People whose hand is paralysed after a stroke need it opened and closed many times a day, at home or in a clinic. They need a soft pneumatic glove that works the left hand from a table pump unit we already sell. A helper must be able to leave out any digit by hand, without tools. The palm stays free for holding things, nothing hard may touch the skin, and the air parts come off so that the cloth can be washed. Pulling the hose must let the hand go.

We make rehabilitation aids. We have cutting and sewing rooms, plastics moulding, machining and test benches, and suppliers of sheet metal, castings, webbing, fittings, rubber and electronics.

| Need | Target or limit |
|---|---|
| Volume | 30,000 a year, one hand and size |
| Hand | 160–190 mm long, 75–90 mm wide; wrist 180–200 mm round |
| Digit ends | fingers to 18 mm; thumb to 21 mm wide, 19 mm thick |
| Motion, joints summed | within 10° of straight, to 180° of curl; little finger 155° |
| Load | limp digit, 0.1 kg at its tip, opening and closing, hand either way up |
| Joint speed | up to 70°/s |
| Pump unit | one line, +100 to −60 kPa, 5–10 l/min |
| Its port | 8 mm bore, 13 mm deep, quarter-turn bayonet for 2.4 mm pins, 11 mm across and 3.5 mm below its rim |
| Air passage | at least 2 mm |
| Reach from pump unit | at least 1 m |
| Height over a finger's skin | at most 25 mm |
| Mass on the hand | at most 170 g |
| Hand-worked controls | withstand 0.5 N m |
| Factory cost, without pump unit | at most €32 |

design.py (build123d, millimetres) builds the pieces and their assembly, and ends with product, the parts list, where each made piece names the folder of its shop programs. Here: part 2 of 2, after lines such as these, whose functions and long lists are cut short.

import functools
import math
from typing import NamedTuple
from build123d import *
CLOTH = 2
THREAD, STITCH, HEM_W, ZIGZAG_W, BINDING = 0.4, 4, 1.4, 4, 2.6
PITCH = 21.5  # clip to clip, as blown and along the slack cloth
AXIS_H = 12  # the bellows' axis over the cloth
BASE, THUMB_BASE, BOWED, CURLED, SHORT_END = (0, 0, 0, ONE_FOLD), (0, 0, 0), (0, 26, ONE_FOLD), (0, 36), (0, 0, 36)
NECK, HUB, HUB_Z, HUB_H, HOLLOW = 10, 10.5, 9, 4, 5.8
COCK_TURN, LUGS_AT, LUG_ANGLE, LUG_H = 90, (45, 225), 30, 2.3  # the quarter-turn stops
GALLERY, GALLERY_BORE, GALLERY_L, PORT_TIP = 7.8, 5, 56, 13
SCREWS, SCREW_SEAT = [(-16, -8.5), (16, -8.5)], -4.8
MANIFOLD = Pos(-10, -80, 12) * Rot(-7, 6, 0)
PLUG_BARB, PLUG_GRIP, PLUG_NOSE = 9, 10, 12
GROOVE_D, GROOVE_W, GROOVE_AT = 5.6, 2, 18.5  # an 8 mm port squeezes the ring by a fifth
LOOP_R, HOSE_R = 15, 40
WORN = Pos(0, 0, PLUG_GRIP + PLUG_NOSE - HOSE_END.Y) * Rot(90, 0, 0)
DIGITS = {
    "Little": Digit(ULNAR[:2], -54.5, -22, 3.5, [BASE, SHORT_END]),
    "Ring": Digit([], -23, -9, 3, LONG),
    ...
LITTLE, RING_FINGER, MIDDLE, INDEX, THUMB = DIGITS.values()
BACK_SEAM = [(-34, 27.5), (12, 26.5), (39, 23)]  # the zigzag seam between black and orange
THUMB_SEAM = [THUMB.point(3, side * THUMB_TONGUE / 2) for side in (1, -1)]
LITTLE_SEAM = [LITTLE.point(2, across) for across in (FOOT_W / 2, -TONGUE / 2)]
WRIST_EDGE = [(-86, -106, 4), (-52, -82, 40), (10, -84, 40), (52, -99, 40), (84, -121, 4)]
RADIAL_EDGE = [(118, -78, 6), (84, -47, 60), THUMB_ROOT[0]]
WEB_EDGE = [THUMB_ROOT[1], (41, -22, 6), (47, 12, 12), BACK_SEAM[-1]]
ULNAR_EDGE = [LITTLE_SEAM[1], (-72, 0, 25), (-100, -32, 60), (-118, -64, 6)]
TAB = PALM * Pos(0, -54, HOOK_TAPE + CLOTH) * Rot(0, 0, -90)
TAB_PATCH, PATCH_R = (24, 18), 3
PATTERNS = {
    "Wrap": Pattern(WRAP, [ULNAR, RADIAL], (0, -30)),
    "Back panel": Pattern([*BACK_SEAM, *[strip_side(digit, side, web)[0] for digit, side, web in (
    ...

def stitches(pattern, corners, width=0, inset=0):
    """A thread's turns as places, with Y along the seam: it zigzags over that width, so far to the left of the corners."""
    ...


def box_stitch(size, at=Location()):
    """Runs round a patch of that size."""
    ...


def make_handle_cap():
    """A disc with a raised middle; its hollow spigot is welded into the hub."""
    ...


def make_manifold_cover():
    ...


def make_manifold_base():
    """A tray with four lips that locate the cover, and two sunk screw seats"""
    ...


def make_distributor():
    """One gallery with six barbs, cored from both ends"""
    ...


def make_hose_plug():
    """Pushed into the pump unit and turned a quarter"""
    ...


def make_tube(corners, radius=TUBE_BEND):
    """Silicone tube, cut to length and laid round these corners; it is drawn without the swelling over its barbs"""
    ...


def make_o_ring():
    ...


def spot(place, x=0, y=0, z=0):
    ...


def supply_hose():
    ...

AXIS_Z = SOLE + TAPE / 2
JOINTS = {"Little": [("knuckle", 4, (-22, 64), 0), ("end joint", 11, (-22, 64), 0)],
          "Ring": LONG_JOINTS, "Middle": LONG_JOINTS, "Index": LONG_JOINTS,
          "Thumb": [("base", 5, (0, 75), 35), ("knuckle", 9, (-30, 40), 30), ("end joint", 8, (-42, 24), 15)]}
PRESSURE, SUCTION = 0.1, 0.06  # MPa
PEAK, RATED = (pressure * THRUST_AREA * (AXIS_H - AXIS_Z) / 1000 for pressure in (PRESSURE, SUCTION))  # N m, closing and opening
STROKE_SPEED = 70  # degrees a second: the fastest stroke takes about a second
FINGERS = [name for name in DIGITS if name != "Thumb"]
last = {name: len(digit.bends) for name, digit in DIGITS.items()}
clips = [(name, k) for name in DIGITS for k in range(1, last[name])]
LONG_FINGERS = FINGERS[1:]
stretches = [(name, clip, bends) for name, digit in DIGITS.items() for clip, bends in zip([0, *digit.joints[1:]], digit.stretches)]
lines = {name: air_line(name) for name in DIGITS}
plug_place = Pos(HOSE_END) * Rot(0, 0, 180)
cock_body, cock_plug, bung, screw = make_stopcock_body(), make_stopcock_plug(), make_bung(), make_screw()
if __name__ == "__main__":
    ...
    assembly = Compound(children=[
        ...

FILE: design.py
        *[WORN * lines[name][0] * cock_body for name in DIGITS],  # Stopcock body
        *[WORN * lines[name][0] * cock_plug for name in DIGITS],  # Stopcock plug
        WORN * lines["Index"][0] * Pos(0, 0, HUB_Z + HUB_H) * make_handle_cap(),  # Handle cap-1
        WORN * MANIFOLD * make_manifold_cover(),  # Manifold cover-1
        WORN * MANIFOLD * make_manifold_base(),  # Manifold base-1
        WORN * MANIFOLD * make_distributor(),  # Distributor-1
        *[WORN * MANIFOLD * Pos(end * GALLERY_L / 2, 0) * Rot(0, -end * 90, 0) * bung for end in (-1, 1)],  # Bung
        *[WORN * MANIFOLD * Pos(x, y, SCREW_SEAT) * Rot(180, 0, 0) * screw for x, y in SCREWS],  # Screw
        WORN * make_tube(lines["Little"][1]),  # Little feed tube-1
        WORN * make_tube(lines["Ring"][1]),  # Ring feed tube-1
        WORN * make_tube(lines["Middle"][1]),  # Middle feed tube-1
        WORN * make_tube(lines["Index"][1]),  # Index feed tube-1
        WORN * make_tube(lines["Thumb"][1], LOOP_R),  # Thumb feed tube-1
        WORN * make_tube(lines["Little"][2]),  # Little tube-1
        WORN * make_tube(lines["Ring"][2]),  # Ring tube-1
        WORN * make_tube(lines["Middle"][2]),  # Middle tube-1
        WORN * make_tube(lines["Index"][2]),  # Index tube-1
        WORN * make_tube(lines["Thumb"][2]),  # Thumb tube-1
        WORN * make_tube(supply_hose(), HOSE_R),  # Supply hose-1
        WORN * plug_place * make_hose_plug(),  # Hose plug-1
        WORN * plug_place * Pos(0, GROOVE_AT) * Rot(90, 0, 0) * make_o_ring(),  # O-ring-1
    ])

    def point(place, x=0, y=0, z=0):
        return [round(v, 3) for v in spot(WORN * place, x, y, z)]

    def way(place, x=0, y=0, z=0):
        return [round(v, 5) for v in spot(WORN * place, x, y, z) - spot(WORN * place)]

    def put(copy, place, x=0, y=0, z=0):
        return {"put": [copy], "from": way(place, x, y, z), "travel": math.hypot(x, y, z)}

    def holder(name, k):
        number = list(DIGITS).index(name) + 1
        return f"Base cuff-{number}" if k == 0 else f"Tip cap-{number}" if k == last[name] else f"Clip-{clips.index((name, k)) + 1}"

    def keeper(name, k):
        number = list(DIGITS).index(name) + 1
        return f"Cuff keeper-{number}" if k == 0 else f"End keeper-{number}" if k == last[name] else f"Clip keeper-{clips.index((name, k)) + 1}"

    def copies(name, kind):
        """The copies of a digit's stretches of bellows or tape."""
        names = [f"{STRETCHES[bends]} {kind}" for _, _, bends in stretches]
        return [f"{own}-{names[:k + 1].count(own)}" for k, own in enumerate(names) if stretches[k][0] == name]

    def thread(colour, turns, body=lambda turn: "hand", d=THREAD):
        return {"d": d, "finish": f"{colour} fabric", "through": [[body(turn), point(turn), way(turn, y=1)] for turn in turns]}

    def sewn(colour, name, corners, place=Location(), width=0, inset=0, on="hand"):
        return thread(colour, [place * turn for turn in stitches(PATTERNS[name], corners, width, inset)], lambda turn: on)

    def bound(name, corners, place=Location()):
        turns = stitches(PATTERNS[name], corners)[::2]
        return thread(BLACK, [place * turn * Pos(0, 0, -(CLOTH + THREAD) / 2) for turn in turns], d=BINDING)

    HAND = Location()
    STRETCHES = {BASE: "Base", THUMB_BASE: "Thumb", BOWED: "Bowed", CURLED: "Tip", SHORT_END: "Short tip"}
    ORANGE, RUST, BLACK, WHITE = "#ee7f2d", "#c45a14", "#141416", "#f2f2f2"
    tab_edge = PATTERNS["Wrist tab"].outline
    BLACK_CLOTH = ("Wrap", "Thumb strip", "Wrist tab", "Tab hooks")
    seams = [*[sewn(ORANGE, "Wrap", seam, HAND, width, -1) for seam in (BACK_SEAM, LITTLE_SEAM[::-1]) for width in (ZIGZAG_W, -ZIGZAG_W)],
             *[sewn(ORANGE, "Thumb strip", THUMB_SEAM[::-1], THUMB.cloth(0), width, -1, "thumb link 1") for width in (ZIGZAG_W, -ZIGZAG_W)],
             sewn(BLACK, "Wrist tab", box_stitch(TAB_PATCH), TAB),
             bound("Wrap", [*ULNAR_EDGE, *WRIST_EDGE, *RADIAL_EDGE]), bound("Wrap", WEB_EDGE),
             bound("Wrist tab", [tab_edge[-1], *tab_edge[:-1]], TAB)]
    bodies, joints, slings, drives, tools, stops, flows = {"hand": ["Wrap-1"]}, [], [], [], [], [], []
    joins = [["Back panel-1", "Wrap-1", "sew"], ["Wrist tab-1", "Wrap-1", "sew"], ["Tab hooks-1", "Wrist tab-1", "sew"],
             ["Bung-1", "Distributor-1", "weld"], ["Bung-2", "Distributor-1", "weld"],
             ["Supply hose-1", "Distributor-1", "press"], ["Supply hose-1", "Hose plug-1", "press"]]
    joins += [["Little strip-1", "Wrap-1", "sew"], ["Thumb strip-1", "Wrap-1", "sew"], ["Thumb link-1", "Thumb strip-1", "sew"]]
    laying, tacking, taping, closing, fitting, cocks, piping = [], [], [], [], [], [], []

    for number, (name, digit) in enumerate(DIGITS.items(), 1):
        if name in LONG_FINGERS:
            strips, pouch = [f"{name} strip-1", f"Link strip-{number - 1}", f"Finger tongue-{number - 1}"], f"Finger pocket-{number - 1}"
        else:
            strips, pouch = [f"{name} {kind}-1" for kind in ("strip", "link", "tongue") if f"{name} {kind}" in PATTERNS], f"{name} pocket-1"
        panels = ["Wrap-1" if digit.creases else "Back panel-1", *strips]
        tubes, tapes = copies(name, "bellows"), copies(name, "tape")
        links = ["hand"] + [f"{name.lower()} link {n + 1}" for n in range(len(strips))]
        nears, first = digit.joints, f"{name.lower()} {JOINTS[name][0][0]}"

        # each link has its stretch of cloth, tape and bellows, which all bend toward the link before it
        for n, (near, (joint, along, span, lean)) in enumerate(zip(nears, JOINTS[name])):
            joint, place, share = f"{name.lower()} {joint}", digit.station(near) * Pos(0, along, AXIS_Z), math.cos(math.radians(lean))
            bodies[links[n + 1]] = [strips[n], tapes[n], tubes[n]]
            joints.append({"name": joint, "type": "hinge", "on": links[n], "moves": links[n + 1], "at": point(place), "axis": way(place * Rot(0, -lean, 0), x=-1),
                           "range": list(span), "flexes": tubes[n]})
            # one bellows drives all of a digit's joints together, and all open digits share one pressure
            drives.append({"joint": joint, "by": [holder(name, near), tubes[n]], "rated": round(RATED * share, 3), "peak": round(PEAK * share, 3), "speed": STROKE_SPEED,
                           **({"with": first} if n else {})})
            slings += [[limp, links[n], links[n + 1]] for limp in (strips[n], tapes[n])]
            laying.append(put(strips[n], digit.station(near + 1), z=30))
            taping.append(put(tapes[n], digit.station(near + 1), z=15))
            kind = strips[n].split("-")[0]
            lay = [digit.cloth(0), digit.station(near), digit.station(near) * Pos(0, -PITCH)][n]
            for edge in PATTERNS[kind].hems:
                turns = [lay * turn for turn in stitches(PATTERNS[kind], edge, HEM_W, HEM_W / 2 + THREAD)]
                seams.append(thread(BLACK if kind in BLACK_CLOTH else RUST, turns, lambda turn: links[n + ((place.inverse() * turn).position.Y > 0)]))
        bodies[links[-1]].append(pouch)
        slings.append([pouch, *links[-2:]])
        joins += [[pouch, strip, "sew"] for strip in strips[-2:]] + [[f"Nipple-{number}", tubes[0], "glue"]]
        closing.append(put(pouch, digit.station(last[name] - 1), y=-6, z=-12))
        tools.append({"on": holder(name, last[name]), "at": point(digit.station(last[name]), z=-CLOTH), "payload_kg": 0.1})  # the wearer's limp finger, an estimate

        # Keepers and tape are tacked onto the open, flat cloth in one jig; then a cup seamer, which works at the edge, closes the pockets.
        # Last, the leak-tested bellows is laid in, and the clips snap on.
        fitting += [{"group": f"{name} bellows", "steps": [{"put": [f"Nipple-{number}"]}, *[put(tube, digit.station(near), y=8) for tube, near in zip(tubes, nears)]]},
                    put(f"@{name} bellows", digit.station(0), z=30)]
        for k in range(last[name] + 1):
            foot, top = keeper(name, k), holder(name, k)
            behind, ahead = (sum(near < clip for near in nears) for clip in (k, k + 1))
            under = slice(max(behind - 1, 0), max(ahead, 1))
            bodies[links[behind]] += [top, foot]
            joins += [[foot, layer, "sew"] for layer in tapes[under] + (panels[behind:ahead + 1] if k >= digit.root else ["Wrap-1"])]
            joins += [[top, held, "snap"] for held in (foot, tubes[under][-1])]
            tacking.append(put(foot, digit.station(k), z=15))
            fitting.append(put(top, digit.station(k), z=25))

        place, body, plug, cock = lines[name][0], f"Stopcock body-{number}", f"Stopcock plug-{number}", f"{name.lower()} stopcock"
        bodies[f"{name.lower()} handle"] = [plug]
        joints.append({"name": cock, "type": "hinge", "on": "hand", "moves": f"{name.lower()} handle", "at": point(place), "axis": way(place, z=-1),
                       "range": [0, COCK_TURN], "holds_by": [plug, body]})
        stops += [{"joint": cock, "at": angle, "between": [plug, body]} for angle in (0, COCK_TURN)]
        for tube, barbed in ((f"{name} feed tube-1", "Distributor-1"), (f"{name} tube-1", f"Nipple-{number}")):
            joins += [[tube, barbed, "press"], [tube, body, "press"]]
        cocks.append({**put(body, place, y=12), "put": [body, plug]})
        piping.append({"put": [f"{name} tube-1"], "in_place": "threaded"})  # bent and pushed onto its two barbs
        flows.append({"of": "air", "bar": 10 * PRESSURE, "in": point(plug_place, y=PLUG_GRIP + PLUG_NOSE - 1), "out": point(digit.station(last[name]), z=AXIS_H),
                      "open": {cock: 0}, "shut": {cock: COCK_TURN}, "bore": 2})

    bodies["index handle"].append("Handle cap-1")
    joins.append(["Handle cap-1", "Stopcock plug-4", "weld"])
    cocks.append(put("Handle cap-1", lines["Index"][0], z=10))

    def pose(share, *names):
        """These digits curled (to 1) or stretched (to -1) by one pressure."""
        return {f"{name.lower()} {joint}": round(abs(share) * span[share > 0], 1) for name in names for joint, _, span, _ in JOINTS[name]}

    def turned(angle, *names):
        return {f"{name.lower()} stopcock": angle for name in names}

    def made(name, material, finish, **more):
        return {name: {"folder": name.lower().replace(" ", "_"), "material": material, "finish": finish, **more}}

    pieces = {}
    for name in PATTERNS:
        pieces |= made(name, "fabric", f"{BLACK if name in BLACK_CLOTH else ORANGE} fabric")
    # Three long bellows and two short ones, from two straight moulds, in plasticised PVC of 90 Shore A (38 MPa; it breaks at 19 MPa and 280%).
    # These five names are the stretches in which they are drawn, not pieces to be cut or joined
    for name in STRETCHES.values():
        pieces |= made(f"{name} bellows", "PVC", f"{BLACK} plastic", flexible=True)
        pieces[f"{name} tape"] = {"bought": f"woven polyester webbing 6 x 0.4, 300 N, one uncut length for each digit: its {name.lower()} stretch",
                                  "material": "fabric", "finish": f"{BLACK} fabric"}
    pieces |= made("Nipple", "PVC", f"{BLACK} plastic")  # rigid
    for name in ("Base cuff", "Clip", "Tip cap", "Cuff keeper", "Clip keeper", "End keeper"):
        pieces |= made(name, "PP", f"{BLACK} plastic")
    for name in ("Handle cap", "Distributor", "Bung"):
        pieces |= made(name, "PP", f"{WHITE} plastic")
    pieces |= made("Hose plug", "acetal (POM)", f"{WHITE} plastic")
    for name in ("Manifold cover", "Manifold base"):
        pieces |= made(name, "ABS", "#f8922e plastic")
    for name, material in (("Stopcock body", "acetal (POM)"), ("Stopcock plug", "PP")):
        pieces[name] = {"bought": "taper plug stopcock with barbs for 4 mm tube, vents its outlet when shut, 4 bar, quarter turn, detents of 0.05 N m at open and shut",
                        "material": material, "finish": f"{WHITE} plastic"}
    for name in [f"{name} {kind}" for name in DIGITS for kind in ("feed tube", "tube")] + ["Supply hose"]:
        pieces[name] = {"bought": f"silicone tube 4 x 6.5, 60 Shore A, cut for the {name.lower()}", "material": "silicone", "finish": "black rubber"}

    product = {
        "name": "Pneumatic hand rehabilitation glove",
        "yearly": 30000,
        "pieces": {**pieces, "Screw": {"bought": "TAPPING 2.2x9.5"}, "O-ring": {"bought": "ORING 5.5x1.5", "material": "rubber NBR"}},
        "bodies": bodies,
        "joins": joins,
        "joints": joints,
        "stops": stops,
        "slings": slings,
        "drives": drives,
        "tools": tools,
        "stands": False,
        "mounted": ["Wrap-1"],  # worn on the hand, and closed by the tab's hooks
        "order": [
            {"put": ["Wrap-1"]}, put("Back panel-1", HAND, y=30), *laying, *tacking, *taping, *closing,
            {"group": "tab", "steps": [{"put": ["Wrist tab-1"]}, put("Tab hooks-1", TAB, z=-10)]}, put("@tab", TAB, z=20),
            *fitting,
            {"group": "manifold", "steps": [
                {"put": ["Distributor-1"]}, put("Bung-1", MANIFOLD, x=-10), put("Bung-2", MANIFOLD, x=10),
                *[put(f"{name} feed tube-1", MANIFOLD, y=12 if name in FINGERS else -12) for name in DIGITS], put("Supply hose-1", MANIFOLD, y=-12),
                put("Manifold base-1", MANIFOLD, z=-15), put("Manifold cover-1", MANIFOLD, z=20),
                put("Screw-1", MANIFOLD, z=-12), put("Screw-2", MANIFOLD, z=-12), *cocks,
                put("Hose plug-1", plug_place, y=12), put("O-ring-1", plug_place, y=8)]},
            put("@manifold", HAND, y=-60), *piping],
        "show": [
            {"move": pose(-0.8, *DIGITS), "seconds": 0.9},
            {"move": pose(0.9, *DIGITS), "seconds": 1.6},
            {"move": pose(-0.8, *DIGITS), "seconds": 1.4},
            {"move": turned(COCK_TURN, "Thumb", "Index", "Little"), "seconds": 0.5},
            {"move": pose(0.8, "Ring", "Middle"), "seconds": 1.4},
            {"move": pose(-0.8, "Ring", "Middle"), "seconds": 1.2},
            {"move": turned(0, "Thumb", "Index", "Little"), "seconds": 0.4},
            {"move": pose(0, *DIGITS), "seconds": 0.7}],
        # Supply: air from the pump unit, -60 to +100 kPa at 5 to 10 l/min, through plug, hose and distributor to each digit's stopcock
        # and bellows. Nothing on the glove is electric. The unit's pause key stops the pump, and taking out the plug vents the open digits. A shut stopcock vents its own.
        "cables": seams,
        "spec": {"grams": 170,
                 "flows": flows,
                 "loads": [{"in": "Tip bellows-2", "bar": 10 * PRESSURE}, {"in": "Distributor-1", "bar": 10 * PRESSURE},
                           {"joint": "middle stopcock", "newton_metres": 0.5}]},  # a handle forced against its stop
    }
